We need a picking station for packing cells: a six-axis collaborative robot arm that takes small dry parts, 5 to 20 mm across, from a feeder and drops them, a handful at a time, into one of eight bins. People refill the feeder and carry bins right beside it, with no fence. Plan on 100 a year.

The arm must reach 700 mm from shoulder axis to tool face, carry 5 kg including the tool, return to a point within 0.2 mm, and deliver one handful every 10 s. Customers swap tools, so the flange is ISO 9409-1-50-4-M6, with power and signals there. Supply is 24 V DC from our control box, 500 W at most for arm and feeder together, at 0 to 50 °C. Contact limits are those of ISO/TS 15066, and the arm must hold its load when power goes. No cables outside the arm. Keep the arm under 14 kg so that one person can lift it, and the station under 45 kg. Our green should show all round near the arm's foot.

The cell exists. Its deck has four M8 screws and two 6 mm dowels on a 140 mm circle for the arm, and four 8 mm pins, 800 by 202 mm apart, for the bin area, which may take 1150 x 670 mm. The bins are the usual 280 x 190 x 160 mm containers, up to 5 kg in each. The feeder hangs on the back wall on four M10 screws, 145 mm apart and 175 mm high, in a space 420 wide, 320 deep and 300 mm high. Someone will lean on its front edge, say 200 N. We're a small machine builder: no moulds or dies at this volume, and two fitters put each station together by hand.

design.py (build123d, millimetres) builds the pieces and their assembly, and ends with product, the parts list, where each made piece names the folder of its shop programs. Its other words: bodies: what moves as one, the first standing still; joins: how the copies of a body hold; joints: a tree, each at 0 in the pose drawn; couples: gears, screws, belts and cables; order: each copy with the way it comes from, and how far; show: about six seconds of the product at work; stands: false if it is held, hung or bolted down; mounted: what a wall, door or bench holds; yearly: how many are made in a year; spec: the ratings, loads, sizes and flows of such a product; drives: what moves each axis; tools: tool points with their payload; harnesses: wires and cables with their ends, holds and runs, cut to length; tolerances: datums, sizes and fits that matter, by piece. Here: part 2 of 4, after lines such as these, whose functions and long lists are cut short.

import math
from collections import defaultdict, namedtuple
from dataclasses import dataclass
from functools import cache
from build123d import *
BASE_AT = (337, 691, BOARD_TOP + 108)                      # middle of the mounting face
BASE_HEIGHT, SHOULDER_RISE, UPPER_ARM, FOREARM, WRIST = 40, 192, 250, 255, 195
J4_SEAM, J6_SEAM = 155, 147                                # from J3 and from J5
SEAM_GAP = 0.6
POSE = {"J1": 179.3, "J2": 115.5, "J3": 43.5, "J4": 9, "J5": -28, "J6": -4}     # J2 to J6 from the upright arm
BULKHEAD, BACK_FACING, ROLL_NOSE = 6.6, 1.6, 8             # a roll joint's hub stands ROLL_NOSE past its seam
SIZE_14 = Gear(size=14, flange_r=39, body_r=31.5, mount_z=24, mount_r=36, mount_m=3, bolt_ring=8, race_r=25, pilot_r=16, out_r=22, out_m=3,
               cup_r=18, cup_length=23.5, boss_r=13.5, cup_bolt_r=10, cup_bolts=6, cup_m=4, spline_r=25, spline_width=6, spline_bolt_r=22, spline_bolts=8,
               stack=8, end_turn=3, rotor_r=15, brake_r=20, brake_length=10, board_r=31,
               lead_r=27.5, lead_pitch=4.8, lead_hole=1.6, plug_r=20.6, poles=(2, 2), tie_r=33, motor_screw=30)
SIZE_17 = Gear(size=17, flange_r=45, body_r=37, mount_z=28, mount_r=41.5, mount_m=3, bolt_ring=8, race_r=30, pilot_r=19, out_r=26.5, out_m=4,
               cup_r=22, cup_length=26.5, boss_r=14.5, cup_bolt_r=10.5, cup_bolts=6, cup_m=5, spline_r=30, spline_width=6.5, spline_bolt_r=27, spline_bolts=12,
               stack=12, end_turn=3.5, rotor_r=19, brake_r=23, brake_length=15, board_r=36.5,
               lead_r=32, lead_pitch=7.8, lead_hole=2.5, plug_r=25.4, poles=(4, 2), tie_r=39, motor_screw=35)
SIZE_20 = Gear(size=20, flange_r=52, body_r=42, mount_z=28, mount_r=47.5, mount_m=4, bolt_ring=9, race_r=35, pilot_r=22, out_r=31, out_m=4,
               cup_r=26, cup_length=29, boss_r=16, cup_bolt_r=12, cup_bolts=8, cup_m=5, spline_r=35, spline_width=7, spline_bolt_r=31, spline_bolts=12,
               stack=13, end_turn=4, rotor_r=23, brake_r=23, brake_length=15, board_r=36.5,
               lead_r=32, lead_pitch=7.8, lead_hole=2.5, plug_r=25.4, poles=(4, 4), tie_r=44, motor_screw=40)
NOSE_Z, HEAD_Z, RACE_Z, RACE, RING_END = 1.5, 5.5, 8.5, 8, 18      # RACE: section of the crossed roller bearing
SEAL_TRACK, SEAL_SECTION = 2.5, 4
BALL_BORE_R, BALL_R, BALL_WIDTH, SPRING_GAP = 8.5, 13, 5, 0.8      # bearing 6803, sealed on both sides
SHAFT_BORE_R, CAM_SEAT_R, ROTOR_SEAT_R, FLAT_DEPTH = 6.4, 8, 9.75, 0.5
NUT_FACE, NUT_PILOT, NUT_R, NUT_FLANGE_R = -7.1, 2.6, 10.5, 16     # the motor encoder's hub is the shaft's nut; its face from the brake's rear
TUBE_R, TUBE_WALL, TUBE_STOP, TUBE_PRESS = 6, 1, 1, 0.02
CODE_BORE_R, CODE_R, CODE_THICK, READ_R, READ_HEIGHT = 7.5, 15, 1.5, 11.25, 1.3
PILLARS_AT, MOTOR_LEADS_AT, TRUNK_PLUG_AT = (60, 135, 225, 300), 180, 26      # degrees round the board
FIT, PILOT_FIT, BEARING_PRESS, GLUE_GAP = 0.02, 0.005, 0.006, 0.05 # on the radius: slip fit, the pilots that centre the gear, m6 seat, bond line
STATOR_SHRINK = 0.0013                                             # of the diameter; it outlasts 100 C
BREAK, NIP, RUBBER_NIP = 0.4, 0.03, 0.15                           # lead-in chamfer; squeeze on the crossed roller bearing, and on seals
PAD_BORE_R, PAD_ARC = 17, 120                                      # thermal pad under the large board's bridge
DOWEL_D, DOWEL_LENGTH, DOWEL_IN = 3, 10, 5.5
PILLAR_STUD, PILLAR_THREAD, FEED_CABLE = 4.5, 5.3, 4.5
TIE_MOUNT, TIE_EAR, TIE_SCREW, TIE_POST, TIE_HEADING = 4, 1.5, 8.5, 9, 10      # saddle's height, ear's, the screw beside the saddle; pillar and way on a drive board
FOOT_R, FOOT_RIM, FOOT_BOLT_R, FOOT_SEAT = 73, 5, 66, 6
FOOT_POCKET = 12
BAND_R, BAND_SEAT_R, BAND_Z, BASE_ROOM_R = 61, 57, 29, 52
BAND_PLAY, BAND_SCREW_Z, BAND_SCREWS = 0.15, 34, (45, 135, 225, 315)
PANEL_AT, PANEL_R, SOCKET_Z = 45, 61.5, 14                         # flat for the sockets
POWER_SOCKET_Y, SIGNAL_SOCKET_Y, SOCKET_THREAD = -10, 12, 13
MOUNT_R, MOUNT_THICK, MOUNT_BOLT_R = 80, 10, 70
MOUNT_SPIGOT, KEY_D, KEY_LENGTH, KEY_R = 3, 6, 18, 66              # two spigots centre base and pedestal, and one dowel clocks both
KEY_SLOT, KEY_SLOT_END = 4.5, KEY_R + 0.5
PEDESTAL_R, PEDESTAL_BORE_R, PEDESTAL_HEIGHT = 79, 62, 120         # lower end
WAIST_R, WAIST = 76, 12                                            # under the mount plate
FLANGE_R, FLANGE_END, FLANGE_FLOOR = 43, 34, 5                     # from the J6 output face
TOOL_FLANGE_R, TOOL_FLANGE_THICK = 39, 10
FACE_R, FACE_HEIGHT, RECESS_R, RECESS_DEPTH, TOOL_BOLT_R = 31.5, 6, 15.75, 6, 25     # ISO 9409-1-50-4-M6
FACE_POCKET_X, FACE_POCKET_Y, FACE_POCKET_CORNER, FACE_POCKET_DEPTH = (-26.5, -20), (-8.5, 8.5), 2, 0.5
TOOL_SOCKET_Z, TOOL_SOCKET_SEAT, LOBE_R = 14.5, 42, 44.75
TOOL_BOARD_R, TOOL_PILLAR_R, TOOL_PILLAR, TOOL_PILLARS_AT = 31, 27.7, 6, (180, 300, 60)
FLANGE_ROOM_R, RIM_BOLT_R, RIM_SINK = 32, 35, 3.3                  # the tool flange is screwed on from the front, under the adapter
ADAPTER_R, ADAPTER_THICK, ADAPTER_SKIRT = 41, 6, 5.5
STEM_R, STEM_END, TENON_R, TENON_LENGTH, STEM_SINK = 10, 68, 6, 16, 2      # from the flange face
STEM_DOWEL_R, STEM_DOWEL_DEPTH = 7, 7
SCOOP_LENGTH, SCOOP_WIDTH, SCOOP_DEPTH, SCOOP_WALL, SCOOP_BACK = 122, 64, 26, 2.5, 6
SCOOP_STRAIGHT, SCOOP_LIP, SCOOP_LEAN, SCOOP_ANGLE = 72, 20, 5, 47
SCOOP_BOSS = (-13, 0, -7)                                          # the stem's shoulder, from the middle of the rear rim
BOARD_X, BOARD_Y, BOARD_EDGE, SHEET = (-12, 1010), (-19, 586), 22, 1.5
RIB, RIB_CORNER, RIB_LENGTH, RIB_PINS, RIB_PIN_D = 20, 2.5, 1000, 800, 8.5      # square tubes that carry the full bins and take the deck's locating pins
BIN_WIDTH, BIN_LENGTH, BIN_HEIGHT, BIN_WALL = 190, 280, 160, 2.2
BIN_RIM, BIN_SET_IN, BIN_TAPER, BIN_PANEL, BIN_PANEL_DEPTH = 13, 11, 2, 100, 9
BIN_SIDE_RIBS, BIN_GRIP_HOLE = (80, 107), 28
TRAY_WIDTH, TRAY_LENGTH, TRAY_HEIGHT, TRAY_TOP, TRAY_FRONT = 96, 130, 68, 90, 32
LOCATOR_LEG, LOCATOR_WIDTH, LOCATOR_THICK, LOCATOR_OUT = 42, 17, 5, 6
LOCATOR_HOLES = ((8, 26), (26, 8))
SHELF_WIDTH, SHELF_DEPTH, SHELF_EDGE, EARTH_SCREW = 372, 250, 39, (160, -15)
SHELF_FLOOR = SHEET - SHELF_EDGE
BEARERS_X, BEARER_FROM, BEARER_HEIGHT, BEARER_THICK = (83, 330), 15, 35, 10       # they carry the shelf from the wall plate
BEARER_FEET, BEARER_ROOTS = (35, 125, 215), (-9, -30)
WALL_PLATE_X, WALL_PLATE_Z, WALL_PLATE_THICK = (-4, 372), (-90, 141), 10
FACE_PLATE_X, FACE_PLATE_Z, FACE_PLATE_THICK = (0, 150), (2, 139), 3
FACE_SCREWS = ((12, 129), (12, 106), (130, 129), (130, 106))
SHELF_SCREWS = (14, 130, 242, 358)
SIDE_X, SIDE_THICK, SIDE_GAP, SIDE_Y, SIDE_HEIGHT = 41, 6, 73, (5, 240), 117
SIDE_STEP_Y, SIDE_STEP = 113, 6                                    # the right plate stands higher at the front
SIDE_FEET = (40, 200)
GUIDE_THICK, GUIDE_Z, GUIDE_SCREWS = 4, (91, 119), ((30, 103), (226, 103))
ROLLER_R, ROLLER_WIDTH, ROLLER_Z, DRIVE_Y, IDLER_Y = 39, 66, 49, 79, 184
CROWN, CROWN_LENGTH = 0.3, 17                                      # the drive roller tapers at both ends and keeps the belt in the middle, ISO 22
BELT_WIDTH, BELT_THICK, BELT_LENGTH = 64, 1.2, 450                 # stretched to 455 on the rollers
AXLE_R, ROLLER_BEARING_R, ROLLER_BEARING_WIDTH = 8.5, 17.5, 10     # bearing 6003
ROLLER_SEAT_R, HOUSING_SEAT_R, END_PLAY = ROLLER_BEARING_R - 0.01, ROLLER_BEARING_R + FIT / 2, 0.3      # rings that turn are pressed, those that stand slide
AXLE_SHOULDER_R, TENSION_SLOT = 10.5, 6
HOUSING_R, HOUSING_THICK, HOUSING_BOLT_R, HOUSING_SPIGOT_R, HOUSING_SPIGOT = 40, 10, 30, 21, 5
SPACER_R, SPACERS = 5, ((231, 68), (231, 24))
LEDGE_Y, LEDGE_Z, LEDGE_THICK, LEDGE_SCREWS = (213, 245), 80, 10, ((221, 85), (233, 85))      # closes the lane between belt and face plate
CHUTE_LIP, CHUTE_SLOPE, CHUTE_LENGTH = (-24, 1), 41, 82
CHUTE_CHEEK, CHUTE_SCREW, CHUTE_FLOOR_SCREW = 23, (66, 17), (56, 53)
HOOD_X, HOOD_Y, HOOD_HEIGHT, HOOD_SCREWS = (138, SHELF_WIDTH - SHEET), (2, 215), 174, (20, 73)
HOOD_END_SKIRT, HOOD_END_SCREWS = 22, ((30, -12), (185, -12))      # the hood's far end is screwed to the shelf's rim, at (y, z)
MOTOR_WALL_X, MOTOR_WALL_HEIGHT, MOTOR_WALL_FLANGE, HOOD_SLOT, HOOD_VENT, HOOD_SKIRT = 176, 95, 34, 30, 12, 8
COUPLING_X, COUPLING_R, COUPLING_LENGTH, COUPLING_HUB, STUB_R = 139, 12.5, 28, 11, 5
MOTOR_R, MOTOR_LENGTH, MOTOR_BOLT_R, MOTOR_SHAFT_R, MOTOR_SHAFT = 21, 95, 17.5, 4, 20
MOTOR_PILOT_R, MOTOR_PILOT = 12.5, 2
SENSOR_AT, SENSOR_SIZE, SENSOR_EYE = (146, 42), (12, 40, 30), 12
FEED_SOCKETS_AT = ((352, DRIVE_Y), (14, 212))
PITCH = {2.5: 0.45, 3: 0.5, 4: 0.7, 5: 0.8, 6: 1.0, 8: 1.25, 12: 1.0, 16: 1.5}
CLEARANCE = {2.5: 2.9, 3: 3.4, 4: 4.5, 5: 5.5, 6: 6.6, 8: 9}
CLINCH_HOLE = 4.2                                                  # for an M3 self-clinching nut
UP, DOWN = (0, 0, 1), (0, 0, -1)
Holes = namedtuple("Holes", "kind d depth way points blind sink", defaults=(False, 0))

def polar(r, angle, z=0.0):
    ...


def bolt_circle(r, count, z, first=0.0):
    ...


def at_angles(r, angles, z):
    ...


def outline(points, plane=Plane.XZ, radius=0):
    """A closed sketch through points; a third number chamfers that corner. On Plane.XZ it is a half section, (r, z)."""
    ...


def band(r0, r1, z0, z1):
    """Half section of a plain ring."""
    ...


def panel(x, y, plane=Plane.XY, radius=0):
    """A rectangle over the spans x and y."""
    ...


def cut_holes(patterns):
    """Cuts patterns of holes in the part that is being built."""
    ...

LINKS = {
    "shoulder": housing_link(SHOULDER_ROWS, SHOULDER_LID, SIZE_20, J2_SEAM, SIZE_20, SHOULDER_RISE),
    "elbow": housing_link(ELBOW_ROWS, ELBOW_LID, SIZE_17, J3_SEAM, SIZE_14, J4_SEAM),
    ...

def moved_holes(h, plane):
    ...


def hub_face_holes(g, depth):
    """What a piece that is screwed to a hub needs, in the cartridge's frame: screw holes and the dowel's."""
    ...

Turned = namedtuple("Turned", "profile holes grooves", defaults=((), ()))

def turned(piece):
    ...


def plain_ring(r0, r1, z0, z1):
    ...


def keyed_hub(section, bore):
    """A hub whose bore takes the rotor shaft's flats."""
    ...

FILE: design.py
def bearing_race(r0, r1, width, inner):
    near, far = ((0.3,), ()) if inner else ((), (0.3,))
    with BuildPart() as race:
        revolve(outline([(r0, 0, *near), (r1, 0, *far), (r1, width, *far), (r0, width, *near)]), Axis.Z)
    return race.part


def make_lip_seal(g):
    track, z = g.race_r + SEAL_TRACK, NOSE_Z + 0.5
    lip, rim = track - RUBBER_NIP, track + SEAL_SECTION + RUBBER_NIP
    with BuildPart() as seal:
        revolve(outline([(track + 1, z), (rim, z), (rim, z + 5, 0.3), (track + 3, z + 5), (track + 3, z + 1.2), (track + 1.8, z + 1.2),
                         (track + 1.2, z + 4.5), (lip, z + 4.5), (lip, z + 3.7)]), Axis.Z)
    return seal.part


def make_thermal_pad(g):
    with BuildPart() as pad:
        revolve(Rot(0, 0, MOTOR_LEADS_AT - PAD_ARC / 2) * band(PAD_BORE_R, g.brake_r, 0, g.board_z - g.brake_end), Axis.Z, PAD_ARC)
    return pad.part


def make_stator(g):
    bore, rim, top, start = g.rotor_r + 0.5, g.spline_r * (1 + STATOR_SHRINK), g.stack_z + g.stack, g.stack_z - g.end_turn
    with BuildPart() as stator:
        revolve(outline([(bore, g.stack_z), (rim, g.stack_z, 0.3), (rim, top), (bore, top)]), Axis.Z)
        revolve(panel((bore + 1, g.spline_r - 1.5), (start, g.stator_end), Plane.XZ, 1), Axis.Z)
    return stator.part


def make_magnet_rotor(g):
    return plain_ring(ROTOR_SEAT_R + GLUE_GAP, g.rotor_r, g.stack_z, g.stack_z + g.stack - 0.4)


def make_brake(g):
    bore, slot, low, high = NUT_R + 0.5, g.brake_r - 6, g.disc_end - 2.1, g.disc_end + 0.1
    with BuildPart() as brake:
        revolve(band(bore, g.brake_r, g.brake_z, g.brake_end), Axis.Z)
        revolve(band(bore - 1, slot, low, high), Axis.Z, mode=Mode.SUBTRACT)
        screws = bolt_circle(g.brake_bolt_r, 3, g.brake_end, 30)
        cut_holes([Holes("drill", CLEARANCE[2.5], g.brake_length, DOWN, screws), Holes("flat", 4.9, g.brake_length - 7, DOWN, screws)])
    return brake.part


def make_brake_disc(g):
    sleeve, rim, start, under = BALL_BORE_R + 1.4, g.brake_r - 6.5, g.plate_z + BALL_WIDTH, g.disc_end - 2
    return keyed_hub([(0, start), (sleeve, start), (sleeve, under), (rim, under), (rim, g.disc_end), (0, g.disc_end)], BALL_BORE_R)


def make_encoder_ring():
    return plain_ring(CODE_BORE_R, CODE_R, 0, CODE_THICK)


def make_wave_spring():
    return plain_ring(BALL_R - 2.2, BALL_R - 0.5, 0, SPRING_GAP)


def make_cable_guard():
    bore = TUBE_R - TUBE_WALL
    with BuildPart() as guard:
        revolve(outline([(bore - 0.6, -4), (bore + RUBBER_NIP, -4, 0.3), (bore + RUBBER_NIP, 0), (TUBE_R, 0), (TUBE_R, 1), (bore - 0.6, 1, 0.5)]), Axis.Z)
    return guard.part


def make_pillar(length):
    with BuildPart() as pillar:
        with BuildSketch():
            RegularPolygon(2.25, 6, major_radius=False, rotation=30)
        extrude(amount=length)
        revolve(band(0, 1.25, -PILLAR_STUD, 0), Axis.Z)
        revolve(band(0, 1.25, length - PILLAR_THREAD, length), Axis.Z, mode=Mode.SUBTRACT)
    return pillar.part


def make_pin(d, length):
    with BuildPart() as pin:
        revolve(outline([(0, 0), (d / 2, 0, 0.3), (d / 2, length, 0.3), (0, length)]), Axis.Z)
    return pin.part


# Heads: diameter, height, key.
HEADS = {"ISO4762": {2.5: (4.5, 2.5, 2), 3: (5.5, 3, 2.5), 4: (7, 4, 3), 5: (8.5, 5, 4), 6: (10, 6, 5)},
         "ISO7380": {3: (5.7, 1.65, 2), 4: (7.6, 2.2, 2.5), 6: (10.5, 3.3, 4), 8: (14, 4.4, 5)},
         "ISO10642": {5: (11.2, 3.1, 3), 6: (13.44, 3.72, 4)}}


def make_screw(standard, d, length):
    across, high, key = HEADS[standard][d]
    r, rim = d / 2, across / 2
    with BuildPart() as screw:
        revolve(outline([(0, -length), (r, -length, 0.12 * d), (r, 0), (0, 0)]), Axis.Z)
        if standard == "ISO4762":
            revolve(outline([(0, 0), (rim, 0), (rim, high, 0.1 * d), (0, high)]), Axis.Z)
        elif standard == "ISO10642":
            revolve(outline([(0, -high), (r, -high), (rim, 0), (0, 0)]), Axis.Z)
        else:
            with BuildSketch(Plane.XZ):
                with BuildLine():
                    Polyline((0.62 * key, high), (0, high), (0, 0), (rim, 0), (rim, 0.15 * high))
                    RadiusArc((0.62 * key, high), (rim, 0.15 * high), 1.3 * rim)
                make_face()
            revolve(axis=Axis.Z)
        with BuildSketch(Plane.XY.offset(0 if standard == "ISO10642" else high)):
            RegularPolygon(key / 2, 6, major_radius=False)
        extrude(amount=-0.6 * high, mode=Mode.SUBTRACT)
    return screw.part


def make_nut(d, flats, high):
    with BuildPart() as nut:
        with BuildSketch():
            RegularPolygon(flats / 2, 6, major_radius=False)
            Circle(d / 2, mode=Mode.SUBTRACT)
        extrude(amount=high)
    return nut.part


def make_clinch_nut():
    with BuildPart() as nut:
        revolve(outline([(1.5, -0.9), (CLINCH_HOLE / 2, -0.9), (CLINCH_HOLE / 2, 0), (3.15, 0), (3.15, 1.5), (1.5, 1.5)]), Axis.Z)
    return nut.part


def make_tie_mount():
    """The bundle runs along X over the saddle."""
    with BuildPart() as mount:
        extrude(panel((-3, 3), (-3, TIE_SCREW + 3), radius=2.5), amount=TIE_EAR, dir=UP)
        extrude(panel((-4, 4), (-3, 3), radius=1), amount=TIE_MOUNT, dir=UP)
        extrude(panel((-1.6, 1.6), (TIE_EAR, TIE_MOUNT - 1.2), Plane.XZ), amount=3, both=True, mode=Mode.SUBTRACT)
        cut_holes([Holes("drill", CLEARANCE[2.5], TIE_EAR, UP, [(0, TIE_SCREW, 0)])])
    return mount.part


def make_tie_tab():
    """It stands off on a pillar, and the tie goes through its slot."""
    with BuildPart() as tab:
        extrude(panel((-3, 3), (-3, TIE_SCREW + 3), radius=2.5), amount=TIE_EAR, dir=UP)
        extrude(panel((-1.6, 1.6), (3, 4.4)), amount=TIE_EAR, dir=UP, mode=Mode.SUBTRACT)
        cut_holes([Holes("drill", CLEARANCE[2.5], TIE_EAR, UP, [(0, TIE_SCREW, 0)])])
    return tab.part


def make_socket(thread, length, collar, high, nose, pins):
    """A round panel socket: thread below z = 0, collar and coupling nose above."""
    with BuildPart() as socket:
        revolve(band(0, thread / 2, -length, 0), Axis.Z)
        with BuildSketch():
            if nose:
                RegularPolygon(collar / 2, 6, major_radius=False)
            else:
                Circle(collar / 2)
        extrude(amount=high)
        revolve(band(0, 6, 0, high + nose), Axis.Z)
        revolve(band(3.8, 4.8, -2, high + nose), Axis.Z, mode=Mode.SUBTRACT)
        cut_holes([Holes("drill", 1, 5, DOWN, bolt_circle(2.6, pins, high + nose))])
    return socket.part


# ================================================================ mount, base, flange and tool
def foot_bolts(z):
    return bolt_circle(FOOT_BOLT_R, 5, z, 180)


def key_slot(z, bore):
    """The slot, open to the bore, that takes an end of the mount's dowel."""
    with BuildSketch(Plane.XY.offset(z)) as slot:
        with Locations((0, (bore + KEY_SLOT_END) / 2)):
            SlotCenterToCenter(KEY_SLOT_END - bore, KEY_D + FIT, 90)
    return slot.sketch


def pedestal():
    return Turned(
        [(PEDESTAL_BORE_R, 0, 1), (PEDESTAL_R, 0, 1), (PEDESTAL_R, PEDESTAL_HEIGHT - WAIST, 1), (WAIST_R, PEDESTAL_HEIGHT - WAIST), (WAIST_R, PEDESTAL_HEIGHT, BREAK),
         (PEDESTAL_BORE_R, PEDESTAL_HEIGHT, BREAK)],
        [Holes("tap", 6, 15, DOWN, bolt_circle(MOUNT_BOLT_R, 5, PEDESTAL_HEIGHT), blind=True), Holes("tap", 8, 16, UP, bolt_circle(MOUNT_BOLT_R, 4, 0), blind=True),
         Holes("drill", KEY_D + 0.1, 10, UP, bolt_circle(MOUNT_BOLT_R, 2, 0, 45), blind=True)])       # screws and dowels of the cell's frame


def mount_plate():
    screws, bore, upper, lower = bolt_circle(MOUNT_BOLT_R, 5, MOUNT_THICK), BASE_ROOM_R - 7, BASE_ROOM_R - FIT, PEDESTAL_BORE_R - FIT
    top = MOUNT_THICK + MOUNT_SPIGOT
    return Turned(
        [(bore, -MOUNT_SPIGOT, 1), (lower, -MOUNT_SPIGOT, 0.6), (lower, 0), (MOUNT_R, 0, 1), (MOUNT_R, MOUNT_THICK, 1), (upper, MOUNT_THICK), (upper, top, 0.6), (bore, top, 1)],
        [Holes("tap", 5, MOUNT_THICK, DOWN, foot_bolts(MOUNT_THICK)), Holes("drill", CLEARANCE[6], MOUNT_THICK, DOWN, screws), Holes("flat", 11, 6.5, DOWN, screws),
         Holes("ream", KEY_D, MOUNT_THICK + 0.5, DOWN, [(0, KEY_R, MOUNT_THICK)])])


BASE_HUB = Plane.XY.offset(BASE_HEIGHT - ROLL_NOSE)
BASE_TIE = BASE_HUB.location * Rot(0, 0, 45) * Pos(0, SIZE_20.tie_r + 3, -FLANGE_FLOOR) * Rot(180, 0, 0)


def base():
    g, floor, top = SIZE_20, BASE_HUB.origin.Z, BASE_HEIGHT - SEAM_GAP
    under = floor - FLANGE_FLOOR
    return Turned(
        [(BASE_ROOM_R, 0, BREAK), (FOOT_R, 0, 1), (FOOT_R, FOOT_RIM), (BAND_R, BAND_Z), (BAND_SEAT_R - BAND_PLAY, BAND_Z), (BAND_SEAT_R - BAND_PLAY, top, BREAK),
         (g.flange_r + 0.5, top, BREAK), (g.flange_r + 0.5, floor), (g.pilot_r, floor, BREAK), (g.pilot_r, under), (BASE_ROOM_R, under)],
        [*(moved_holes(h, BASE_HUB) for h in hub_face_holes(g, FLANGE_FLOOR)), Holes("drill", CLEARANCE[5], FOOT_SEAT, DOWN, foot_bolts(FOOT_SEAT)),
         Holes("tap", 2.5, FLANGE_FLOOR, DOWN, [tuple((BASE_TIE * Pos(0, TIE_SCREW, -FLANGE_FLOOR)).position)]),
         Holes("tap", 16, 14, (-1, 0, 0), [(PANEL_R, POWER_SOCKET_Y, SOCKET_Z)]), Holes("tap", 12, 14, (-1, 0, 0), [(PANEL_R, SIGNAL_SOCKET_Y, SOCKET_Z)])])


def base_band():
    top = BASE_HEIGHT - SEAM_GAP
    return Turned([(BAND_SEAT_R, BAND_Z, BREAK), (BAND_R, BAND_Z), (BAND_R, top, 0.8), (BAND_SEAT_R, top)],
                  [Holes("tap", 3, BAND_R - BAND_SEAT_R + 0.1, polar(-1, a), [polar(BAND_R, a, BAND_SCREW_Z)]) for a in BAND_SCREWS])


FLANGE_HUB = Plane((0, 0, 0), (1, 0, 0), DOWN)
TOOL_SEAT, FACE_Z = FLANGE_END - TOOL_FLANGE_THICK, WRIST - J6_SEAM - ROLL_NOSE
STEM_SEAT, STEM_SHOULDER = FACE_Z + ADAPTER_THICK - STEM_SINK, FACE_Z + STEM_END


def flange_body():
    g, skirt, room = SIZE_14, SEAM_GAP - ROLL_NOSE, FLANGE_ROOM_R
    socket = [(FLANGE_R, 0, TOOL_SOCKET_Z)]
    return Turned(
        [(g.flange_r + 0.5, skirt, BREAK), (FLANGE_R, skirt, BREAK), (FLANGE_R, FLANGE_END, 0.6), (TOOL_FLANGE_R, FLANGE_END, BREAK), (TOOL_FLANGE_R, TOOL_SEAT), (room, TOOL_SEAT),
         (room, FLANGE_FLOOR), (g.pilot_r, FLANGE_FLOOR), (g.pilot_r, 0, BREAK), (g.flange_r + 0.5, 0)],
        [*(moved_holes(h, FLANGE_HUB) for h in hub_face_holes(g, FLANGE_FLOOR)), Holes("tap", 2.5, FLANGE_FLOOR, UP, at_angles(TOOL_PILLAR_R, TOOL_PILLARS_AT, 0)),
         Holes("flat", 15, FLANGE_R - TOOL_SOCKET_SEAT, (-1, 0, 0), socket), Holes("tap", 12, FLANGE_R - room + 1, (-1, 0, 0), socket),
         Holes("tap", 3, 6.5, DOWN, bolt_circle(RIM_BOLT_R, 8, TOOL_SEAT, 22.5), blind=True), Holes("ream", DOWEL_D, 6, DOWN, [polar(RIM_BOLT_R, 180, TOOL_SEAT)], blind=True)])


def tool_flange():
    """ISO 9409-1-50-4-M6, with two more M6 in scallops of the raised face."""
    rim, hollow, screws = TOOL_FLANGE_R - FIT, FLANGE_END - 2, bolt_circle(RIM_BOLT_R, 8, FLANGE_END, 22.5)
    return Turned(
        [(0, hollow), (19, hollow), (19, TOOL_SEAT, BREAK), (rim, TOOL_SEAT, 0.5), (rim, FLANGE_END, BREAK), (FACE_R - FIT, FLANGE_END), (FACE_R - FIT, FACE_Z, 1),
         (RECESS_R, FACE_Z, 1), (RECESS_R, FACE_Z - RECESS_DEPTH), (0, FACE_Z - RECESS_DEPTH)],
        [Holes("tap", 6, 10, DOWN, bolt_circle(TOOL_BOLT_R, 4, FACE_Z, 45), blind=True), Holes("ream", 6, 6, DOWN, [polar(TOOL_BOLT_R, 0, FACE_Z)], blind=True),
         Holes("flat", 9, FACE_HEIGHT, DOWN, bolt_circle(FACE_R, 2, FACE_Z, 90)), Holes("tap", 6, TOOL_FLANGE_THICK, DOWN, bolt_circle(FACE_R, 2, FLANGE_END, 90)),
         Holes("drill", CLEARANCE[3], TOOL_FLANGE_THICK, DOWN, screws), Holes("flat", 6, RIM_SINK, DOWN, screws),
         Holes("drill", DOWEL_D + 0.1, DOWEL_LENGTH / 2, UP, [polar(RIM_BOLT_R, 180, TOOL_SEAT)], blind=True)])


def tool_adapter():
    back, front, bore = FACE_Z - ADAPTER_SKIRT, FACE_Z + ADAPTER_THICK, CLEARANCE[6] / 2
    return Turned(
        [(FACE_R, back, BREAK), (ADAPTER_R, back, BREAK), (ADAPTER_R, front, 0.8), (STEM_R, front, BREAK), (STEM_R, STEM_SEAT), (bore, STEM_SEAT), (bore, FACE_Z), (FACE_R, FACE_Z)],
        [Holes("drill", CLEARANCE[6], ADAPTER_THICK, DOWN, bolt_circle(TOOL_BOLT_R, 4, front, 45), sink=13.6), Holes("drill", 6.2, ADAPTER_THICK, DOWN, [polar(TOOL_BOLT_R, 0, front)]),
         Holes("drill", DOWEL_D + 0.2, STEM_SEAT - FACE_Z, DOWN, [(STEM_DOWEL_R, 0, STEM_SEAT)])])


def tool_stem():
    tenon, pin = TENON_R - 2 * FIT, STEM_SHOULDER + TENON_LENGTH / 2
    return Turned(
        [(0, STEM_SEAT), (STEM_R - FIT, STEM_SEAT, 0.5), (STEM_R - FIT, STEM_SHOULDER, BREAK), (tenon, STEM_SHOULDER), (tenon, STEM_SHOULDER + TENON_LENGTH, 1), (0, STEM_SHOULDER + TENON_LENGTH)],
        [Holes("tap", 6, 14, UP, [(0, 0, STEM_SEAT)], blind=True), Holes("ream", DOWEL_D, STEM_DOWEL_DEPTH, UP, [(STEM_DOWEL_R, 0, STEM_SEAT)], blind=True),
         Holes("drill", 3, 2 * TENON_R, (-1, 0, 0), [(TENON_R, 0, pin)])])


def make_pedestal():
    with BuildPart() as column:
        add(turned(pedestal()))
        extrude(key_slot(PEDESTAL_HEIGHT, PEDESTAL_BORE_R), amount=-KEY_SLOT, mode=Mode.SUBTRACT)
    return column.part


def make_mount_plate():
    return turned(mount_plate())


def make_base():
    piece = base()
    with BuildPart() as foot:
        revolve(outline(piece.profile), Axis.Z)
        with BuildSketch(Plane.XY.offset(FOOT_SEAT)):
            with PolarLocations(FOOT_BOLT_R + FOOT_POCKET / 2, 5, 180):
                SlotCenterToCenter(FOOT_POCKET, FOOT_POCKET)
        extrude(amount=BASE_HEIGHT, mode=Mode.SUBTRACT)
        split(bisect_by=Plane.YZ.offset(PANEL_R), keep=Keep.BOTTOM)
        extrude(key_slot(0, BASE_ROOM_R), amount=KEY_SLOT, mode=Mode.SUBTRACT)
        cut_holes(piece.holes)
    return foot.part


def make_base_band():
    return turned(base_band())


def make_flange_body():
    return turned(flange_body())


def make_tool_flange():
    piece = tool_flange()
    with BuildPart() as flange:
        revolve(outline(piece.profile), Axis.Z)
        cut_holes(piece.holes)
        extrude(panel(FACE_POCKET_X, FACE_POCKET_Y, Plane.XY.offset(FACE_Z), FACE_POCKET_CORNER), amount=FACE_POCKET_DEPTH, dir=DOWN, mode=Mode.SUBTRACT)
    return flange.part


def make_tool_adapter():
    return turned(tool_adapter())


def make_tool_stem():
    return turned(tool_stem())


SCOOP_SOCKET = Plane(SCOOP_BOSS, (0, 1, 0), (math.cos(math.radians(SCOOP_ANGLE)), 0, -math.sin(math.radians(SCOOP_ANGLE))))
SCOOP_BORE = moved_holes(Holes("drill", 2 * TENON_R, TENON_LENGTH + 1.5, UP, [(0, 0, 0)], blind=True, sink=2 * TENON_R + 1), SCOOP_SOCKET)
SCOOP_PIN_HOLE = moved_holes(Holes("drill", 3, 2 * STEM_R, (-1, 0, 0), [(STEM_R, 0, TENON_LENGTH / 2)]), SCOOP_SOCKET)


def scoop_plan(z, wall):
    """The scoop's outline at the height z: square at the stem, narrowing to a pouring lip that slopes more than the sides."""
    lean = -SCOOP_LEAN * z / SCOOP_DEPTH
    back, side, nose, lip = lean + SCOOP_BACK * bool(wall), SCOOP_WIDTH / 2 - lean - wall, SCOOP_LENGTH - 3 * lean - wall, SCOOP_LIP / 2 - wall / 2
    return outline([(back, -side), (SCOOP_STRAIGHT, -side), (nose, -lip), (nose, lip), (SCOOP_STRAIGHT, side), (back, side)], Plane.XY.offset(z), 8 - wall)


def make_scoop():
    with BuildPart() as scoop:
        loft([scoop_plan(-SCOOP_DEPTH, 0), scoop_plan(0, 0)])
        with BuildSketch(SCOOP_SOCKET):
            Circle(STEM_R)
        extrude(amount=25, taper=3)
        with BuildSketch(Plane.XZ):                              # web from the socket to the rear wall
            Polygon((SCOOP_BOSS[0] + 7, SCOOP_BOSS[2] + 4), (SCOOP_BOSS[0] + 9, -SCOOP_DEPTH + 6), (SCOOP_LEAN, -SCOOP_DEPTH + 6), (SCOOP_LEAN, SCOOP_BOSS[2] + 4), align=None)
        extrude(amount=4, both=True)
        split(bisect_by=Plane.XY.offset(-SCOOP_DEPTH))
        loft([scoop_plan(SCOOP_WALL - SCOOP_DEPTH, SCOOP_WALL), scoop_plan(2, SCOOP_WALL)], mode=Mode.SUBTRACT)
        cut_holes([SCOOP_BORE, SCOOP_PIN_HOLE])
    return scoop.part


# ================================================================ board, bins and dispenser
# A pan is a sheet on z = 0 to SHEET, x by y outside, with flanges folded up: {side: height} or {side: (height, from, to)}.
Pan = namedtuple("Pan", "x y flanges holes slots", defaults=((), ()))
BEND_R, CORNER_GAP, BEND_RELIEF = SHEET, 0.2, 0.5
FOLD = BEND_R + SHEET


def pan_floor(pan):
    """The spans of a pan's flat floor, between its bends."""
    return [(span[0] + FOLD * (f"-{n}" in pan.flanges), span[1] - FOLD * (f"+{n}" in pan.flanges)) for n, span in (("x", pan.x), ("y", pan.y))]


def pan_flanges(pan):
    """For each flange: its axis, its way, where the floor ends, its height, the span of its bend, and its span above the bend, where it closes the corners."""
    floor = pan_floor(pan)
    for side, size in pan.flanges.items():
        axis, way = "xy".index(side[1]), 1 if side[0] == "+" else -1
        high, *span = size if isinstance(size, tuple) else (size, *floor[1 - axis])
        wings = [(BEND_R - CORNER_GAP) * (sign + "yx"[axis] in pan.flanges) for sign in "-+"]
        yield axis, way, floor[axis][way > 0], high, span, (span[0] - wings[0], span[1] + wings[1])


def folded(pan):
    with BuildPart() as sheet:
        extrude(panel(*pan_floor(pan)), amount=SHEET, dir=UP)
        for axis, way, edge, high, span, wide in pan_flanges(pan):
            out, along = Vector(way * (axis == 0), way * (axis == 1)), Vector(axis == 1, axis == 0)
            across = lambda at: Plane(out * (edge * way) + along * at, out, out.cross(Vector(UP)))
            with BuildSketch(across(span[0])):
                with Locations((0, FOLD)):
                    Circle(FOLD)
                    Circle(BEND_R, mode=Mode.SUBTRACT)
                Rectangle(FOLD, FOLD, align=Align.MIN, mode=Mode.INTERSECT)
                with Locations((BEND_R, FOLD)):
                    Rectangle(SHEET, BEND_RELIEF, align=Align.MIN)
            extrude(amount=span[1] - span[0], dir=along)
            extrude(panel((BEND_R, FOLD), (FOLD + BEND_RELIEF, high), across(wide[0])), amount=wide[1] - wide[0], dir=along)
        cut_holes(pan.holes)
        for y, z in pan.slots:                                   # in the -x flange
            extrude(panel(y, z, Plane.YZ.offset(pan.x[0])), amount=SHEET, dir=(1, 0, 0), mode=Mode.SUBTRACT)
    return sheet.part


def through(kind, d, points, thick=SHEET):
    return Holes(kind, d, thick, UP, [(x, y, 0) for x, y in points])


# Pans that lie flanges down are turned over about X: their y is the station's -y.
LOCATORS = (Pos(-LOCATOR_OUT, -LOCATOR_OUT), Pos(-LOCATOR_OUT, 2 * BIN_LENGTH + LOCATOR_OUT, LOCATOR_THICK) * Rot(180, 0, 0))
LOCATOR_SCREWS = [tuple((at * Pos(*hole)).position)[:2] for at in LOCATORS for hole in LOCATOR_HOLES]
BOARD = Pan(BOARD_X, (-BOARD_Y[1], -BOARD_Y[0]), dict.fromkeys(("-x", "+x", "-y", "+y"), BOARD_EDGE), [through("drill", CLEARANCE[3], [(x, -y) for x, y in LOCATOR_SCREWS])])
HOOD_SCREW_X, MOTOR_WALL_FEET, SHELF_SCREW_Z = 150, [(MOTOR_WALL_X - 10, y) for y in (30, 185)], -22
SIDES_X = (SIDE_X, SIDE_X + SIDE_THICK + SIDE_GAP)
LANE_X = SIDE_X + SIDE_THICK
SHELF = Pan((0, SHELF_WIDTH), (0, SHELF_DEPTH), dict.fromkeys(("-x", "+x", "-y", "+y"), SHELF_EDGE), [
    through("drill", 4, [*((x + SIDE_THICK / 2, y) for x in SIDES_X for y in SIDE_FEET), *MOTOR_WALL_FEET]),
    through("drill", 6, [(x, y) for x in BEARERS_X for y in BEARER_FEET]), through("drill", 12.4, FEED_SOCKETS_AT),
    Holes("drill", CLEARANCE[8], SHEET, (0, -1, 0), [(x, SHELF_DEPTH, SHELF_EDGE + SHELF_SCREW_Z) for x in SHELF_SCREWS]),
    Holes("drill", 6.5, SHEET, (0, -1, 0), [(x, SHELF_DEPTH, SHELF_EDGE + z) for x in BEARERS_X for z in BEARER_ROOTS]),
    Holes("drill", 4, SHEET, (-1, 0, 0), [(SHELF_WIDTH, y, SHELF_EDGE + z) for y, z in HOOD_END_SCREWS]),
    Holes("drill", CLEARANCE[4], SHEET, (0, 1, 0), [(EARTH_SCREW[0], 0, SHELF_EDGE + EARTH_SCREW[1])])])
HOOD = Pan(HOOD_X, (-HOOD_Y[1], -HOOD_Y[0]), {"-y": HOOD_HEIGHT - HOOD_VENT, "+x": HOOD_HEIGHT + HOOD_END_SKIRT, **dict.fromkeys(("-x", "+y"), HOOD_HEIGHT + HOOD_SKIRT)},
           [*(Holes("drill", 4, SHEET, (0, way, 0), [(HOOD_SCREW_X, -y, HOOD_HEIGHT - z) for z in HOOD_SCREWS]) for y, way in zip(HOOD_Y, (-1, 1))),
            Holes("drill", CLINCH_HOLE, SHEET, (-1, 0, 0), [(HOOD_X[1], -y, HOOD_HEIGHT - z) for y, z in HOOD_END_SCREWS])],
           [((-DRIVE_Y - HOOD_SLOT / 2, -DRIVE_Y + HOOD_SLOT / 2), (HOOD_HEIGHT - ROLLER_Z - HOOD_SLOT / 2, HOOD_HEIGHT + HOOD_SKIRT + 1))])
# The side plates and the bearers stand across X: their x is the dispenser's y, their y its z. The motor wall faces the other way: its x is -y.
MOTOR_BOLTS = [(x - DRIVE_Y, ROLLER_Z + y) for x, y, _ in bolt_circle(MOTOR_BOLT_R, 4, 0, 45)]
MOTOR_WALL_Y, MOTOR_WALL_NUT_Z = (SHEET - HOOD_Y[1], -SHEET - HOOD_Y[0]), MOTOR_WALL_X - HOOD_SCREW_X
MOTOR_WALL = Pan(MOTOR_WALL_Y, (SHELF_FLOOR, MOTOR_WALL_HEIGHT), {"-y": MOTOR_WALL_FLANGE, **dict.fromkeys(("-x", "+x"), (MOTOR_WALL_FLANGE, 0, MOTOR_WALL_HEIGHT))}, [
    through("drill", 5, MOTOR_BOLTS), through("drill", 2 * MOTOR_PILOT_R + 0.5, [(-DRIVE_Y, ROLLER_Z)]),
    Holes("drill", CLINCH_HOLE, SHEET, (0, 1, 0), [(-y, SHELF_FLOOR, MOTOR_WALL_X - x) for x, y in MOTOR_WALL_FEET]),
    *(Holes("drill", CLINCH_HOLE, SHEET, (way, 0, 0), [(y, z, MOTOR_WALL_NUT_Z) for z in HOOD_SCREWS]) for y, way in zip(MOTOR_WALL_Y, (1, -1)))])
CHUTE = Pan((0, SIDE_GAP), (0, CHUTE_LENGTH), dict.fromkeys(("-x", "+x"), CHUTE_CHEEK),
            [through("drill", 5, [CHUTE_FLOOR_SCREW]), *(Holes("drill", CLINCH_HOLE, SHEET, (way, 0, 0), [(x, *CHUTE_SCREW)]) for x, way in ((0, 1), (SIDE_GAP, -1)))])
CHUTE_AT = Pos(LANE_X, *CHUTE_LIP) * Rot(CHUTE_SLOPE, 0, 0)
CHUTE_PIVOT, CHUTE_BAR_AT = (tuple((CHUTE_AT * Pos(0, *at)).position)[1:] for at in (CHUTE_SCREW, (CHUTE_FLOOR_SCREW[1], -SPACER_R)))
HOUSING_BOLTS = [(DRIVE_Y + x, ROLLER_Z + y) for x, y, _ in bolt_circle(HOUSING_BOLT_R, 4, 0, 45)]
SENSOR_BOLTS = ((-14, 10), (14, -10))

# A plate is cut flat: its corners, corner radius, thickness, holes, and slots (x, y, length between centres, width).
Plate = namedtuple("Plate", "corners radius thick holes slots", defaults=((),))


def box_corners(x, y):
    return [(x[0], y[0]), (x[1], y[0]), (x[1], y[1]), (x[0], y[1])]

def side_plate(left):
    corners = box_corners(SIDE_Y, (SHELF_FLOOR, SIDE_HEIGHT))
    holes = [through("drill", CLEARANCE[4], [*GUIDE_SCREWS, *SPACERS, CHUTE_BAR_AT, *LEDGE_SCREWS], SIDE_THICK), through("drill", CLEARANCE[3], [CHUTE_PIVOT], SIDE_THICK),
             through("drill", 2 * HOUSING_SPIGOT_R + 0.5, [(DRIVE_Y, ROLLER_Z)], SIDE_THICK), through("tap", 4, HOUSING_BOLTS, SIDE_THICK),
             Holes("tap", 3, 8, (0, 1, 0), [(y, SHELF_FLOOR, SIDE_THICK / 2) for y in SIDE_FEET], blind=True)]
    if left:
        holes += [through("tap", 3, [(SENSOR_AT[0] + y, SENSOR_AT[1] + z) for y, z in SENSOR_BOLTS], SIDE_THICK), through("drill", 9, [(SENSOR_AT[0] + SENSOR_EYE, ROLLER_Z)], SIDE_THICK)]
    else:
        low, high = SIDE_HEIGHT - SIDE_STEP, SIDE_HEIGHT + SIDE_STEP
        corners[2:] = [(SIDE_Y[1], low), (SIDE_STEP_Y, low), (SIDE_STEP_Y, high), (SIDE_Y[0], high)]
    return Plate(corners, 3, SIDE_THICK, holes, [(IDLER_Y, ROLLER_Z, TENSION_SLOT, CLEARANCE[5])])


WALL_PLATE = Plate(box_corners(WALL_PLATE_X, WALL_PLATE_Z), 2, WALL_PLATE_THICK, [
    through("tap", 8, [*FACE_SCREWS, *((x, SHELF_SCREW_Z) for x in SHELF_SCREWS)], WALL_PLATE_THICK),
    through("drill", CLEARANCE[5], [(x, z) for x in BEARERS_X for z in BEARER_ROOTS], WALL_PLATE_THICK)._replace(sink=11.6),
    through("drill", 11, [(x, z) for x in (200, 345) for z in (-65, 110)], WALL_PLATE_THICK)])      # for the cell's frame
BEARER = Plate(box_corners((BEARER_FROM, SHELF_DEPTH - SHEET), (SHELF_FLOOR, SHELF_FLOOR + BEARER_HEIGHT)), 2, BEARER_THICK, [
    Holes("tap", 5, 10, (-1, 0, 0), [(SHELF_DEPTH - SHEET, z, BEARER_THICK / 2) for z in BEARER_ROOTS], blind=True),
    Holes("tap", 5, 10, (0, 1, 0), [(y, SHELF_FLOOR, BEARER_THICK / 2) for y in BEARER_FEET], blind=True)])
FACE_PLATE = Plate(box_corners(FACE_PLATE_X, FACE_PLATE_Z), 3, FACE_PLATE_THICK, [through("drill", CLEARANCE[8], FACE_SCREWS, FACE_PLATE_THICK)])
GUIDE = Plate(box_corners((SIDE_Y[0] + 3, LEDGE_Y[1]), GUIDE_Z), 2, GUIDE_THICK, [through("tap", 4, GUIDE_SCREWS, GUIDE_THICK)])
LEDGE = Plate(box_corners((0, SIDE_GAP), LEDGE_Y), 0, LEDGE_THICK, [
    Holes("tap", 4, 10, (way, 0, 0), [(x, y, z - LEDGE_Z) for y, z in LEDGE_SCREWS], blind=True) for x, way in ((0, 1), (SIDE_GAP, -1))])
LOCATOR = Plate([(0, 0), (LOCATOR_LEG, 0), (LOCATOR_LEG, LOCATOR_WIDTH), (LOCATOR_WIDTH, LOCATOR_WIDTH), (LOCATOR_WIDTH, LOCATOR_LEG - 6), (0, LOCATOR_LEG - 6)],
                2, LOCATOR_THICK, [through("tap", 3, LOCATOR_HOLES, LOCATOR_THICK)])


def flat(plate):
    with BuildPart() as part:
        extrude(outline(plate.corners, Plane.XY, plate.radius), amount=plate.thick, dir=UP)
        cut_holes(plate.holes)
        for x, y, length, width in plate.slots:
            with BuildSketch():
                with Locations((x, y)):
                    SlotCenterToCenter(length, width)
            extrude(amount=plate.thick, mode=Mode.SUBTRACT)
    return part.part


def make_board():
    return folded(BOARD)


def rib_holes():
    return [Holes("drill", RIB_PIN_D, SHEET, UP, [(way * RIB_PINS / 2, 0, -RIB / 2) for way in (-1, 1)])]


def make_board_rib():
    with BuildPart() as rib:
        with BuildSketch(Plane.YZ):
            RectangleRounded(RIB, RIB, RIB_CORNER)
            RectangleRounded(RIB - 2 * SHEET, RIB - 2 * SHEET, RIB_CORNER - SHEET, mode=Mode.SUBTRACT)
        extrude(amount=RIB_LENGTH / 2, both=True)
        cut_holes(rib_holes())
    return rib.part


def make_shelf_bearer():
    return flat(BEARER)


def make_shelf():
    return folded(SHELF)


def make_hood():
    return folded(HOOD)


def make_motor_wall():
    return folded(MOTOR_WALL)


def make_chute():
    return folded(CHUTE)


def make_left_side_plate():
    return flat(side_plate(left=True))


def make_right_side_plate():
    return flat(side_plate(left=False))


def make_wall_plate():
    return flat(WALL_PLATE)


def make_face_plate():
    return flat(FACE_PLATE)


def make_guide():
    return flat(GUIDE)


def make_belt_ledge():
    return flat(LEDGE)


def make_corner_locator():
    return flat(LOCATOR)


# Rollers, axle and spacers run along Z from the left side plate's inner face.
ROLLER_GAP, BEARING_SET_BACK = (SIDE_GAP - ROLLER_WIDTH) / 2, SIDE_THICK - HOUSING_SPIGOT
COUPLING_Z = COUPLING_X - LANE_X
JOURNAL_END, STUB_END = SIDE_GAP + SIDE_THICK + HOUSING_THICK, COUPLING_Z + COUPLING_HUB
COUPLING_SCREWS = ((STUB_R, COUPLING_HUB / 2), (MOTOR_SHAFT_R, COUPLING_LENGTH - COUPLING_HUB / 2))      # the bore, and the place along it


def drive_roller():
    journal, left, right, end = AXLE_R + BEARING_PRESS, -BEARING_SET_BACK, SIDE_GAP + BEARING_SET_BACK, -SIDE_THICK - HOUSING_THICK
    return Turned(
        [(0, end), (journal, end, 0.6), (journal, left), (AXLE_SHOULDER_R, left), (AXLE_SHOULDER_R, ROLLER_GAP), (ROLLER_R - CROWN, ROLLER_GAP, 0.6),
         (ROLLER_R, ROLLER_GAP + CROWN_LENGTH), (ROLLER_R, SIDE_GAP - ROLLER_GAP - CROWN_LENGTH), (ROLLER_R - CROWN, SIDE_GAP - ROLLER_GAP, 0.6),
         (AXLE_SHOULDER_R, SIDE_GAP - ROLLER_GAP), (AXLE_SHOULDER_R, right), (journal, right), (journal, JOURNAL_END, 0.6),
         (STUB_R - FIT / 2, JOURNAL_END), (STUB_R - FIT / 2, STUB_END, BREAK), (0, STUB_END)])


def idler_roller():
    z0, z1, bore = ROLLER_GAP, SIDE_GAP - ROLLER_GAP, ROLLER_BEARING_R - 2.5
    return Turned([(ROLLER_SEAT_R, z0, BREAK), (ROLLER_R, z0, 0.6), (ROLLER_R, z1, 0.6), (ROLLER_SEAT_R, z1, BREAK), (ROLLER_SEAT_R, z1 - ROLLER_BEARING_WIDTH),
                   (bore, z1 - ROLLER_BEARING_WIDTH), (bore, z0 + ROLLER_BEARING_WIDTH), (ROLLER_SEAT_R, z0 + ROLLER_BEARING_WIDTH)],
                  [Holes("drill", 12, 8, UP, bolt_circle(IDLER_Y - SENSOR_AT[0] - SENSOR_EYE, 4, z0, 45), blind=True)])      # the sensor counts them


def end_threads(d, depth):
    return [Holes("tap", d, depth, UP, [(0, 0, 0)], blind=True), Holes("tap", d, depth, DOWN, [(0, 0, SIDE_GAP)], blind=True)]


def idler_axle():
    r, seat = AXLE_R - FIT / 2, ROLLER_GAP + ROLLER_BEARING_WIDTH + END_PLAY / 2
    return Turned([(0, 0), (r, 0, 0.6), (r, seat), (AXLE_SHOULDER_R, seat), (AXLE_SHOULDER_R, SIDE_GAP - seat), (r, SIDE_GAP - seat), (r, SIDE_GAP, 0.6), (0, SIDE_GAP)],
                  end_threads(5, 12))


def spacer():
    return Turned([(0, 0), (SPACER_R, 0), (SPACER_R, SIDE_GAP), (0, SIDE_GAP)], end_threads(4, 10))


def chute_bar():
    plain = spacer()
    return plain._replace(holes=[*plain.holes, Holes("tap", 4, 2 * SPACER_R, (0, -1, 0), [(0, SPACER_R, CHUTE_FLOOR_SCREW[0])])])


def bearing_housing():
    floor, bore, screws = ROLLER_BEARING_WIDTH + END_PLAY - HOUSING_SPIGOT, ROLLER_BEARING_R - 2.5, bolt_circle(HOUSING_BOLT_R, 4, HOUSING_THICK, 45)
    return Turned(
        [(HOUSING_SEAT_R, -HOUSING_SPIGOT, BREAK), (HOUSING_SPIGOT_R, -HOUSING_SPIGOT, BREAK), (HOUSING_SPIGOT_R, 0), (HOUSING_R, 0, BREAK), (HOUSING_R, HOUSING_THICK, 2),
         (bore, HOUSING_THICK, 1), (bore, floor), (HOUSING_SEAT_R, floor)],
        [Holes("drill", CLEARANCE[4], HOUSING_THICK, DOWN, screws), Holes("flat", 8, 5.5, DOWN, screws)])


def make_drive_roller():
    with BuildPart() as roller:
        revolve(outline(drive_roller().profile), Axis.Z)
        extrude(panel((-STUB_R, STUB_R), (STUB_R - FLAT_DEPTH, STUB_R), Plane.XY.offset(COUPLING_Z)), amount=COUPLING_HUB, dir=UP, mode=Mode.SUBTRACT)
    return roller.part


def make_idler_roller():
    return turned(idler_roller())


def make_idler_axle():
    return turned(idler_axle())


def make_spacer():
    return turned(spacer())


def make_chute_bar():
    return turned(chute_bar())


def make_bearing_housing():
    return turned(bearing_housing())


# ---------------------------------------------------------------- bought parts of the station
def make_belt():
    with BuildPart() as belt:
        with BuildSketch():
            with Locations(((DRIVE_Y + IDLER_Y) / 2, ROLLER_Z)):
                SlotCenterToCenter(IDLER_Y - DRIVE_Y, 2 * (ROLLER_R + BELT_THICK))
                SlotCenterToCenter(IDLER_Y - DRIVE_Y, 2 * ROLLER_R, mode=Mode.SUBTRACT)
        extrude(amount=BELT_WIDTH)
    return belt.part


def make_feed_motor():
    with BuildPart() as motor:
        revolve(outline([(MOTOR_SHAFT_R + 0.05, -MOTOR_PILOT), (MOTOR_PILOT_R, -MOTOR_PILOT), (MOTOR_PILOT_R, 0), (MOTOR_R, 0, 0.5), (MOTOR_R, 42), (MOTOR_R - 1, 42),
                         (MOTOR_R - 1, MOTOR_LENGTH, 2), (0, MOTOR_LENGTH), (0, 15.1), (MOTOR_SHAFT_R + 0.05, 15.1)]), Axis.Z)
        cut_holes([Holes("tap", 4, 8, UP, bolt_circle(MOTOR_BOLT_R, 4, 0, 45))])
    return motor.part


def make_feed_motor_shaft():
    with BuildPart() as shaft:
        revolve(outline([(0, -MOTOR_SHAFT), (MOTOR_SHAFT_R - 0.01, -MOTOR_SHAFT, BREAK), (MOTOR_SHAFT_R - 0.01, 15), (0, 15)]), Axis.Z)
        extrude(panel((-5, 5), (MOTOR_SHAFT_R - FLAT_DEPTH, 5), Plane.XY.offset(-MOTOR_SHAFT)), amount=MOTOR_SHAFT - 2, dir=UP, mode=Mode.SUBTRACT)
    return shaft.part


def make_coupling():
    near, far = COUPLING_HUB + 0.8, COUPLING_LENGTH - COUPLING_HUB - 0.8
    with BuildPart() as coupling:
        revolve(outline([(STUB_R, 0, BREAK), (COUPLING_R, 0, BREAK), (COUPLING_R, COUPLING_LENGTH, BREAK), (MOTOR_SHAFT_R, COUPLING_LENGTH, BREAK),
                         (MOTOR_SHAFT_R, far), (0, far), (0, near), (STUB_R, near)]), Axis.Z)
        cut_holes([Holes("tap", 4, COUPLING_R - bore + 1, (0, -1, 0), [(0, COUPLING_R, z)]) for bore, z in COUPLING_SCREWS])
    return coupling.part


def make_set_screw(d, length):
    with BuildPart() as screw:
        revolve(outline([(0, -length), (d / 2, -length, 0.15 * d), (d / 2, 0), (0, 0)]), Axis.Z)
        with BuildSketch():
            RegularPolygon(d / 4, 6, major_radius=False)
        extrude(amount=-d / 2, mode=Mode.SUBTRACT)
    return screw.part


def make_feed_sensor():
    thick, long, high = SENSOR_SIZE
    with BuildPart() as sensor:
        with BuildSketch():
            RectangleRounded(long, high, 2)
            with Locations(*SENSOR_BOLTS):
                Circle(CLEARANCE[3] / 2, mode=Mode.SUBTRACT)
        extrude(amount=-thick)
        with BuildSketch():
            with Locations((SENSOR_EYE, ROLLER_Z - SENSOR_AT[1])):
                Circle(4)
        extrude(amount=SIDE_THICK + 2)
    return sensor.part


def bin_plan(z, wall):
    """A bin's wall at the height z, with a sunk panel at each end."""
    set_in = BIN_SET_IN + BIN_TAPER * (1 - z / (BIN_HEIGHT - BIN_RIM)) + wall
    x, y, edge = BIN_WIDTH / 2 - set_in, BIN_LENGTH / 2 - set_in, BIN_PANEL / 2 + wall
    end = [(x, y), (edge + 2, y), (edge - 2, y - BIN_PANEL_DEPTH), (2 - edge, y - BIN_PANEL_DEPTH), (-edge - 2, y), (-x, y)]
    return outline(end + [(-u, -v) for u, v in end], Plane.XY.offset(z), 5)


def make_bin():
    ledge, wide, long = BIN_HEIGHT - BIN_RIM, BIN_WIDTH - 1, BIN_LENGTH - 1
    with BuildPart() as box:
        loft([bin_plan(0, 0), bin_plan(ledge, 0)])
        with BuildSketch():                                      # upright ribs
            with Locations(*[(0, way * y) for y in BIN_SIDE_RIBS for way in (1, -1)]):
                Rectangle(wide - 9, 2.5)
            with GridLocations(BIN_PANEL + 4, 0, 2, 1):
                Rectangle(2.5, long - 9)
        extrude(amount=ledge)
        with BuildSketch(Plane.XY.offset(ledge)):                # stacking rim
            RectangleRounded(wide, long, 8)
        extrude(amount=BIN_RIM)
        with BuildSketch(Plane.XY.offset(ledge + BIN_WALL)):
            RectangleRounded(wide - 6, long - 6, 5)
        extrude(amount=BIN_RIM, mode=Mode.SUBTRACT)
        loft([bin_plan(BIN_WALL, BIN_WALL), bin_plan(ledge + 3, BIN_WALL)], mode=Mode.SUBTRACT)
        with BuildSketch(Plane.XY.offset(ledge)):                # grips
            with GridLocations(0, long - 3, 1, 2):
                Rectangle(BIN_PANEL, 3)
        extrude(amount=-8)
        with BuildSketch(Plane.XY.offset(BIN_HEIGHT)):           # lid catch at the front
            with Locations((0, 4.5 - long / 2)):
                Rectangle(BIN_PANEL, 9)
        extrude(amount=-2.5)
        with BuildSketch(Plane.XY.offset(ledge)):
            with GridLocations(2 * BIN_GRIP_HOLE, long - 11, 2, 2):
                Circle(1.8)
        extrude(amount=BIN_RIM, mode=Mode.SUBTRACT)
    return box.part


def make_tray():
    """An open-front small-parts tray; its back is at y = 0."""
    ledge = TRAY_HEIGHT - 12
    with BuildPart() as tray:
        for set_in, z0, z1, mode in ((5, 0, ledge, Mode.ADD), (0, ledge - 2, TRAY_HEIGHT, Mode.ADD), (7, 2, TRAY_HEIGHT, Mode.SUBTRACT), (2, ledge, TRAY_HEIGHT, Mode.SUBTRACT)):
            extrude(panel((set_in - TRAY_WIDTH / 2, TRAY_WIDTH / 2 - set_in), (set_in - TRAY_LENGTH, -set_in), Plane.XY.offset(z0), 3), amount=z1 - z0, dir=UP, mode=mode)
        mouth = [(-TRAY_TOP + 8, TRAY_HEIGHT), (-TRAY_TOP, TRAY_HEIGHT - 6), (-TRAY_TOP - 16, TRAY_FRONT), (-TRAY_LENGTH, TRAY_FRONT), (-TRAY_LENGTH, TRAY_HEIGHT)]
        extrude(outline(mouth, Plane.YZ), amount=TRAY_WIDTH, both=True, mode=Mode.SUBTRACT)
    return tray.part


# ================================================================ where each copy sits, and the order in which it is put there
PLACES, BODIES, PIECES, JOINS = defaultdict(list), defaultdict(list, frame=[]), {}, []
JOINTS, COUPLES, DRIVES, WIRED, TIES = [], [], [], {}, {}
WHITE, GREY_PAINT, BRIGHT, BLACK = "#f1f0ec paint", "#9594a0 paint", "aluminium", "#23211f paint"
AL, HARD_AL, CAST_AL = "aluminium 6061-T6", "aluminium 7075-T6", "aluminium A356"      # the foundry ages the castings to T6
SCREW_NAMES = {"ISO4762": "Cap screw", "ISO7380": "Button screw", "ISO10642": "Countersunk screw"}
FLIP = Rot(180, 0, 0)


def point(frame, *at):
    return [round(v, 3) for v in (frame * Pos(*at)).position]


def heading(frame, way=UP):
    return [round(v, 6) for v in (frame * Pos(*way)).position - frame.position]


def facing(at, way):
    return Plane(at, z_dir=way).location


def made(piece, material, finish, **more):
    PIECES[piece] = {"folder": piece.lower().replace(" ", "_"), "material": material, "finish": finish, **more}
    return piece


def bought(piece, name, **more):
    PIECES[piece] = {"bought": name, **more}
    return piece


def put(piece, body, at, *joins):
    """Places a copy on a body, with its joins as (other copy, kind), and gives its name."""
    PLACES[piece].append(at)
    name = f"{piece}-{len(PLACES[piece])}"
    BODIES[body].append(name)
    JOINS.extend([name, other, kind] for other, kind in joins)
    return name


def step(copies, frame, way, travel):
    return {"put": [copies] if isinstance(copies, str) else list(copies), "from": heading(frame, way), "travel": travel}


def group(name, steps, frame, way, travel):
    return [{"group": name, "steps": steps}, step("@" + name, frame, way, travel)]


def screws(d, length, body, frame, points, way, standard="ISO4762", travel=0, locked=True):
    """Screws whose heads bear at points and look along way; gives the step that drives them. Thread lock also seals the holes that end in grease."""
    piece = bought(f"{SCREW_NAMES[standard]} M{d}x{length}" + ", thread lock" * locked, f"{standard} M{d}x{length}", finish="blackened steel" if d < 3 else "zinc steel")
    return step([put(piece, body, frame * facing(p, way)) for p in points], frame, way, travel or length + 15)


def washers(d, body, frame, points, way):
    return step([put(bought(f"Washer M{d}", f"ISO7089 M{d}"), body, frame * facing(p, way)) for p in points], frame, way, 25)


def clinch_nuts(sheet, frame, pan):
    """Gives the steps that press a nut into each of a pan's clinch holes, from inside."""
    piece = bought("Clinch nut", "CLINCH M3")
    return [step([put(piece, "frame", frame * facing(Vector(p) + Vector(h.way) * SHEET, h.way), (sheet, "press")) for p in h.points], frame, h.way, 10)
            for h in pan.holes if h.d == CLINCH_HOLE]


def pillars(length, body, frame, radius, z, angles):
    threads = [{"male": True, "d": 2.5, "pitch": PITCH[2.5], "from": [0, 0, 0], "to": [0, 0, -PILLAR_STUD]},
               {"male": False, "d": 2.5, "pitch": PITCH[2.5], "from": [0, 0, length], "to": [0, 0, length - PILLAR_THREAD]}]
    piece = bought(f"Pillar {length:g}", f"hexagon pillar M2.5 x {length:g}, male and female", material="brass", finish="brass", grams=round(0.13 * length, 1), threads=threads)
    return step([put(piece, body, frame * Rot(0, 0, a) * Pos(radius, 0, z)) for a in angles], frame, UP, 40)


def tie_mount(name, body, frame, screw=6, flat=False):
    """Gives the steps that screw on a tie mount."""
    piece, kind, high = ("Tie tab", "anchor, flat, 6", TIE_EAR) if flat else ("Tie mount", "mount 8", TIE_MOUNT)
    TIES[name] = put(bought(piece, f"screw-on cable tie {kind} x 14.5, for M2.5", material="PA6", finish="black plastic", grams=0.3), body, frame), frame * Pos(0, 0, high)
    return [step(TIES[name][0], frame, UP, 30), screws(2.5, screw, body, frame, [(0, TIE_SCREW, TIE_EAR)], UP, travel=30)]


def male(d, length):
    return [{"male": True, "d": d, "pitch": PITCH[d], "from": [0, 0, 0], "to": [0, 0, -length]}]


def m12_socket(piece, pins):
    return bought(piece, f"M12 panel socket, {pins} pins, thread M12x1", material="brass", finish="chrome", grams=14, threads=male(12, SOCKET_THREAD))


def ball_bearing(piece, code, at, inner_body, outer_body, inner_joins=(), outer_joins=()):
    return [put(bought(piece + " inner", "BEARING " + code), inner_body, at, *inner_joins), put(bought(piece + " outer", "BEARING " + code), outer_body, at, *outer_joins)]


# ---------------------------------------------------------------- the arm's frames
BASE = Pos(*BASE_AT) * Rot(0, 0, PANEL_AT)
AT_J2 = Pos(*BASE_AT) * Pos(0, 0, BASE_HEIGHT + SHOULDER_RISE) * Rot(0, 0, POSE["J1"])
FRAMES = {"shoulder": AT_J2 * Rot(0, 90, 0) * FLIP, "upper arm": AT_J2 * Rot(0, POSE["J2"] - 90, 0)}
FRAMES["elbow"] = FRAMES["upper arm"] * Pos(UPPER_ARM, 0, 0) * Rot(0, POSE["J3"], 0)
AT_J5 = FRAMES["elbow"] * Pos(FOREARM, 0, 0) * Rot(POSE["J4"], 0, 0)
FRAMES["forearm"], FRAMES["wrist"] = AT_J5 * Rot(0, 0, 180), AT_J5 * Rot(0, POSE["J5"], 0)


def mouth_frame(link, k):
    return FRAMES[link] * LINKS[link].mouths[k].plane.location


FLANGE = mouth_frame("wrist", 1) * FLIP * Rot(0, 0, POSE["J6"])

# case and hub: the cartridge's frame as its housing and as its output stand; way: the joint's axis in that frame; limits: from the upright arm.
Drive = namedtuple("Drive", "gear case_body hub_body case hub parent way limits")
AXES = {
    "J1": Drive(SIZE_20, "shoulder", "frame", mouth_frame("shoulder", 1), BASE * BASE_HUB.location, "frame", UP, (PANEL_AT + 180 - 360, PANEL_AT + 180 + 360)),
    "J2": Drive(SIZE_20, "shoulder", "upper arm", mouth_frame("shoulder", 0), mouth_frame("upper arm", 0), "shoulder", DOWN, (-117, 116)),
    "J3": Drive(SIZE_17, "elbow", "upper arm", mouth_frame("elbow", 0), mouth_frame("upper arm", 1), "upper arm", UP, (-130, 130)),
    "J4": Drive(SIZE_14, "elbow", "forearm", mouth_frame("elbow", 1), mouth_frame("forearm", 1), "elbow", DOWN, (-360, 360)),
    "J5": Drive(SIZE_14, "wrist", "forearm", mouth_frame("wrist", 0), mouth_frame("forearm", 0), "forearm", UP, (-117, 117)),      # the wrist's axes meet, so it swings as far to either side, up to the forearm's cap
    "J6": Drive(SIZE_14, "wrist", "flange", mouth_frame("wrist", 1), FLANGE * FLIP, "wrist", DOWN, (-360, 360)),
}
# By gear size. Torques in N m: motor, brake, joint lasting and peak; phase amps; grams of toothed ring, cup, cam, output bearing, stator, rotor and brake.
# The gears are of the high-torque series: lasting is within their limit for mean torque and under 0.72 of motor times ratio, peak is their repeated peak.
# The brakes hold 1.5 to 1.7 times the worst load; three times would overload the gears in an emergency stop.
# The windings give 16.5 V of crest between lines at 3000 rpm, which leaves 6 V of the rail for their resistance and inductance; amps are r.m.s.
Rating = namedtuple("Rating", "motor brake rated peak amps grams")
RATINGS = {14: Rating(0.22, 0.2, 14, 36, 3.5, (42, 20, 32, 80, 68, 22, 70)),
           17: Rating(0.6, 0.5, 40, 70, 9.4, (62, 30, 56, 90, 135, 55, 125)),
           20: Rating(0.9, 1.0, 64, 107, 14, (92, 44, 98, 100, 205, 85, 135))}
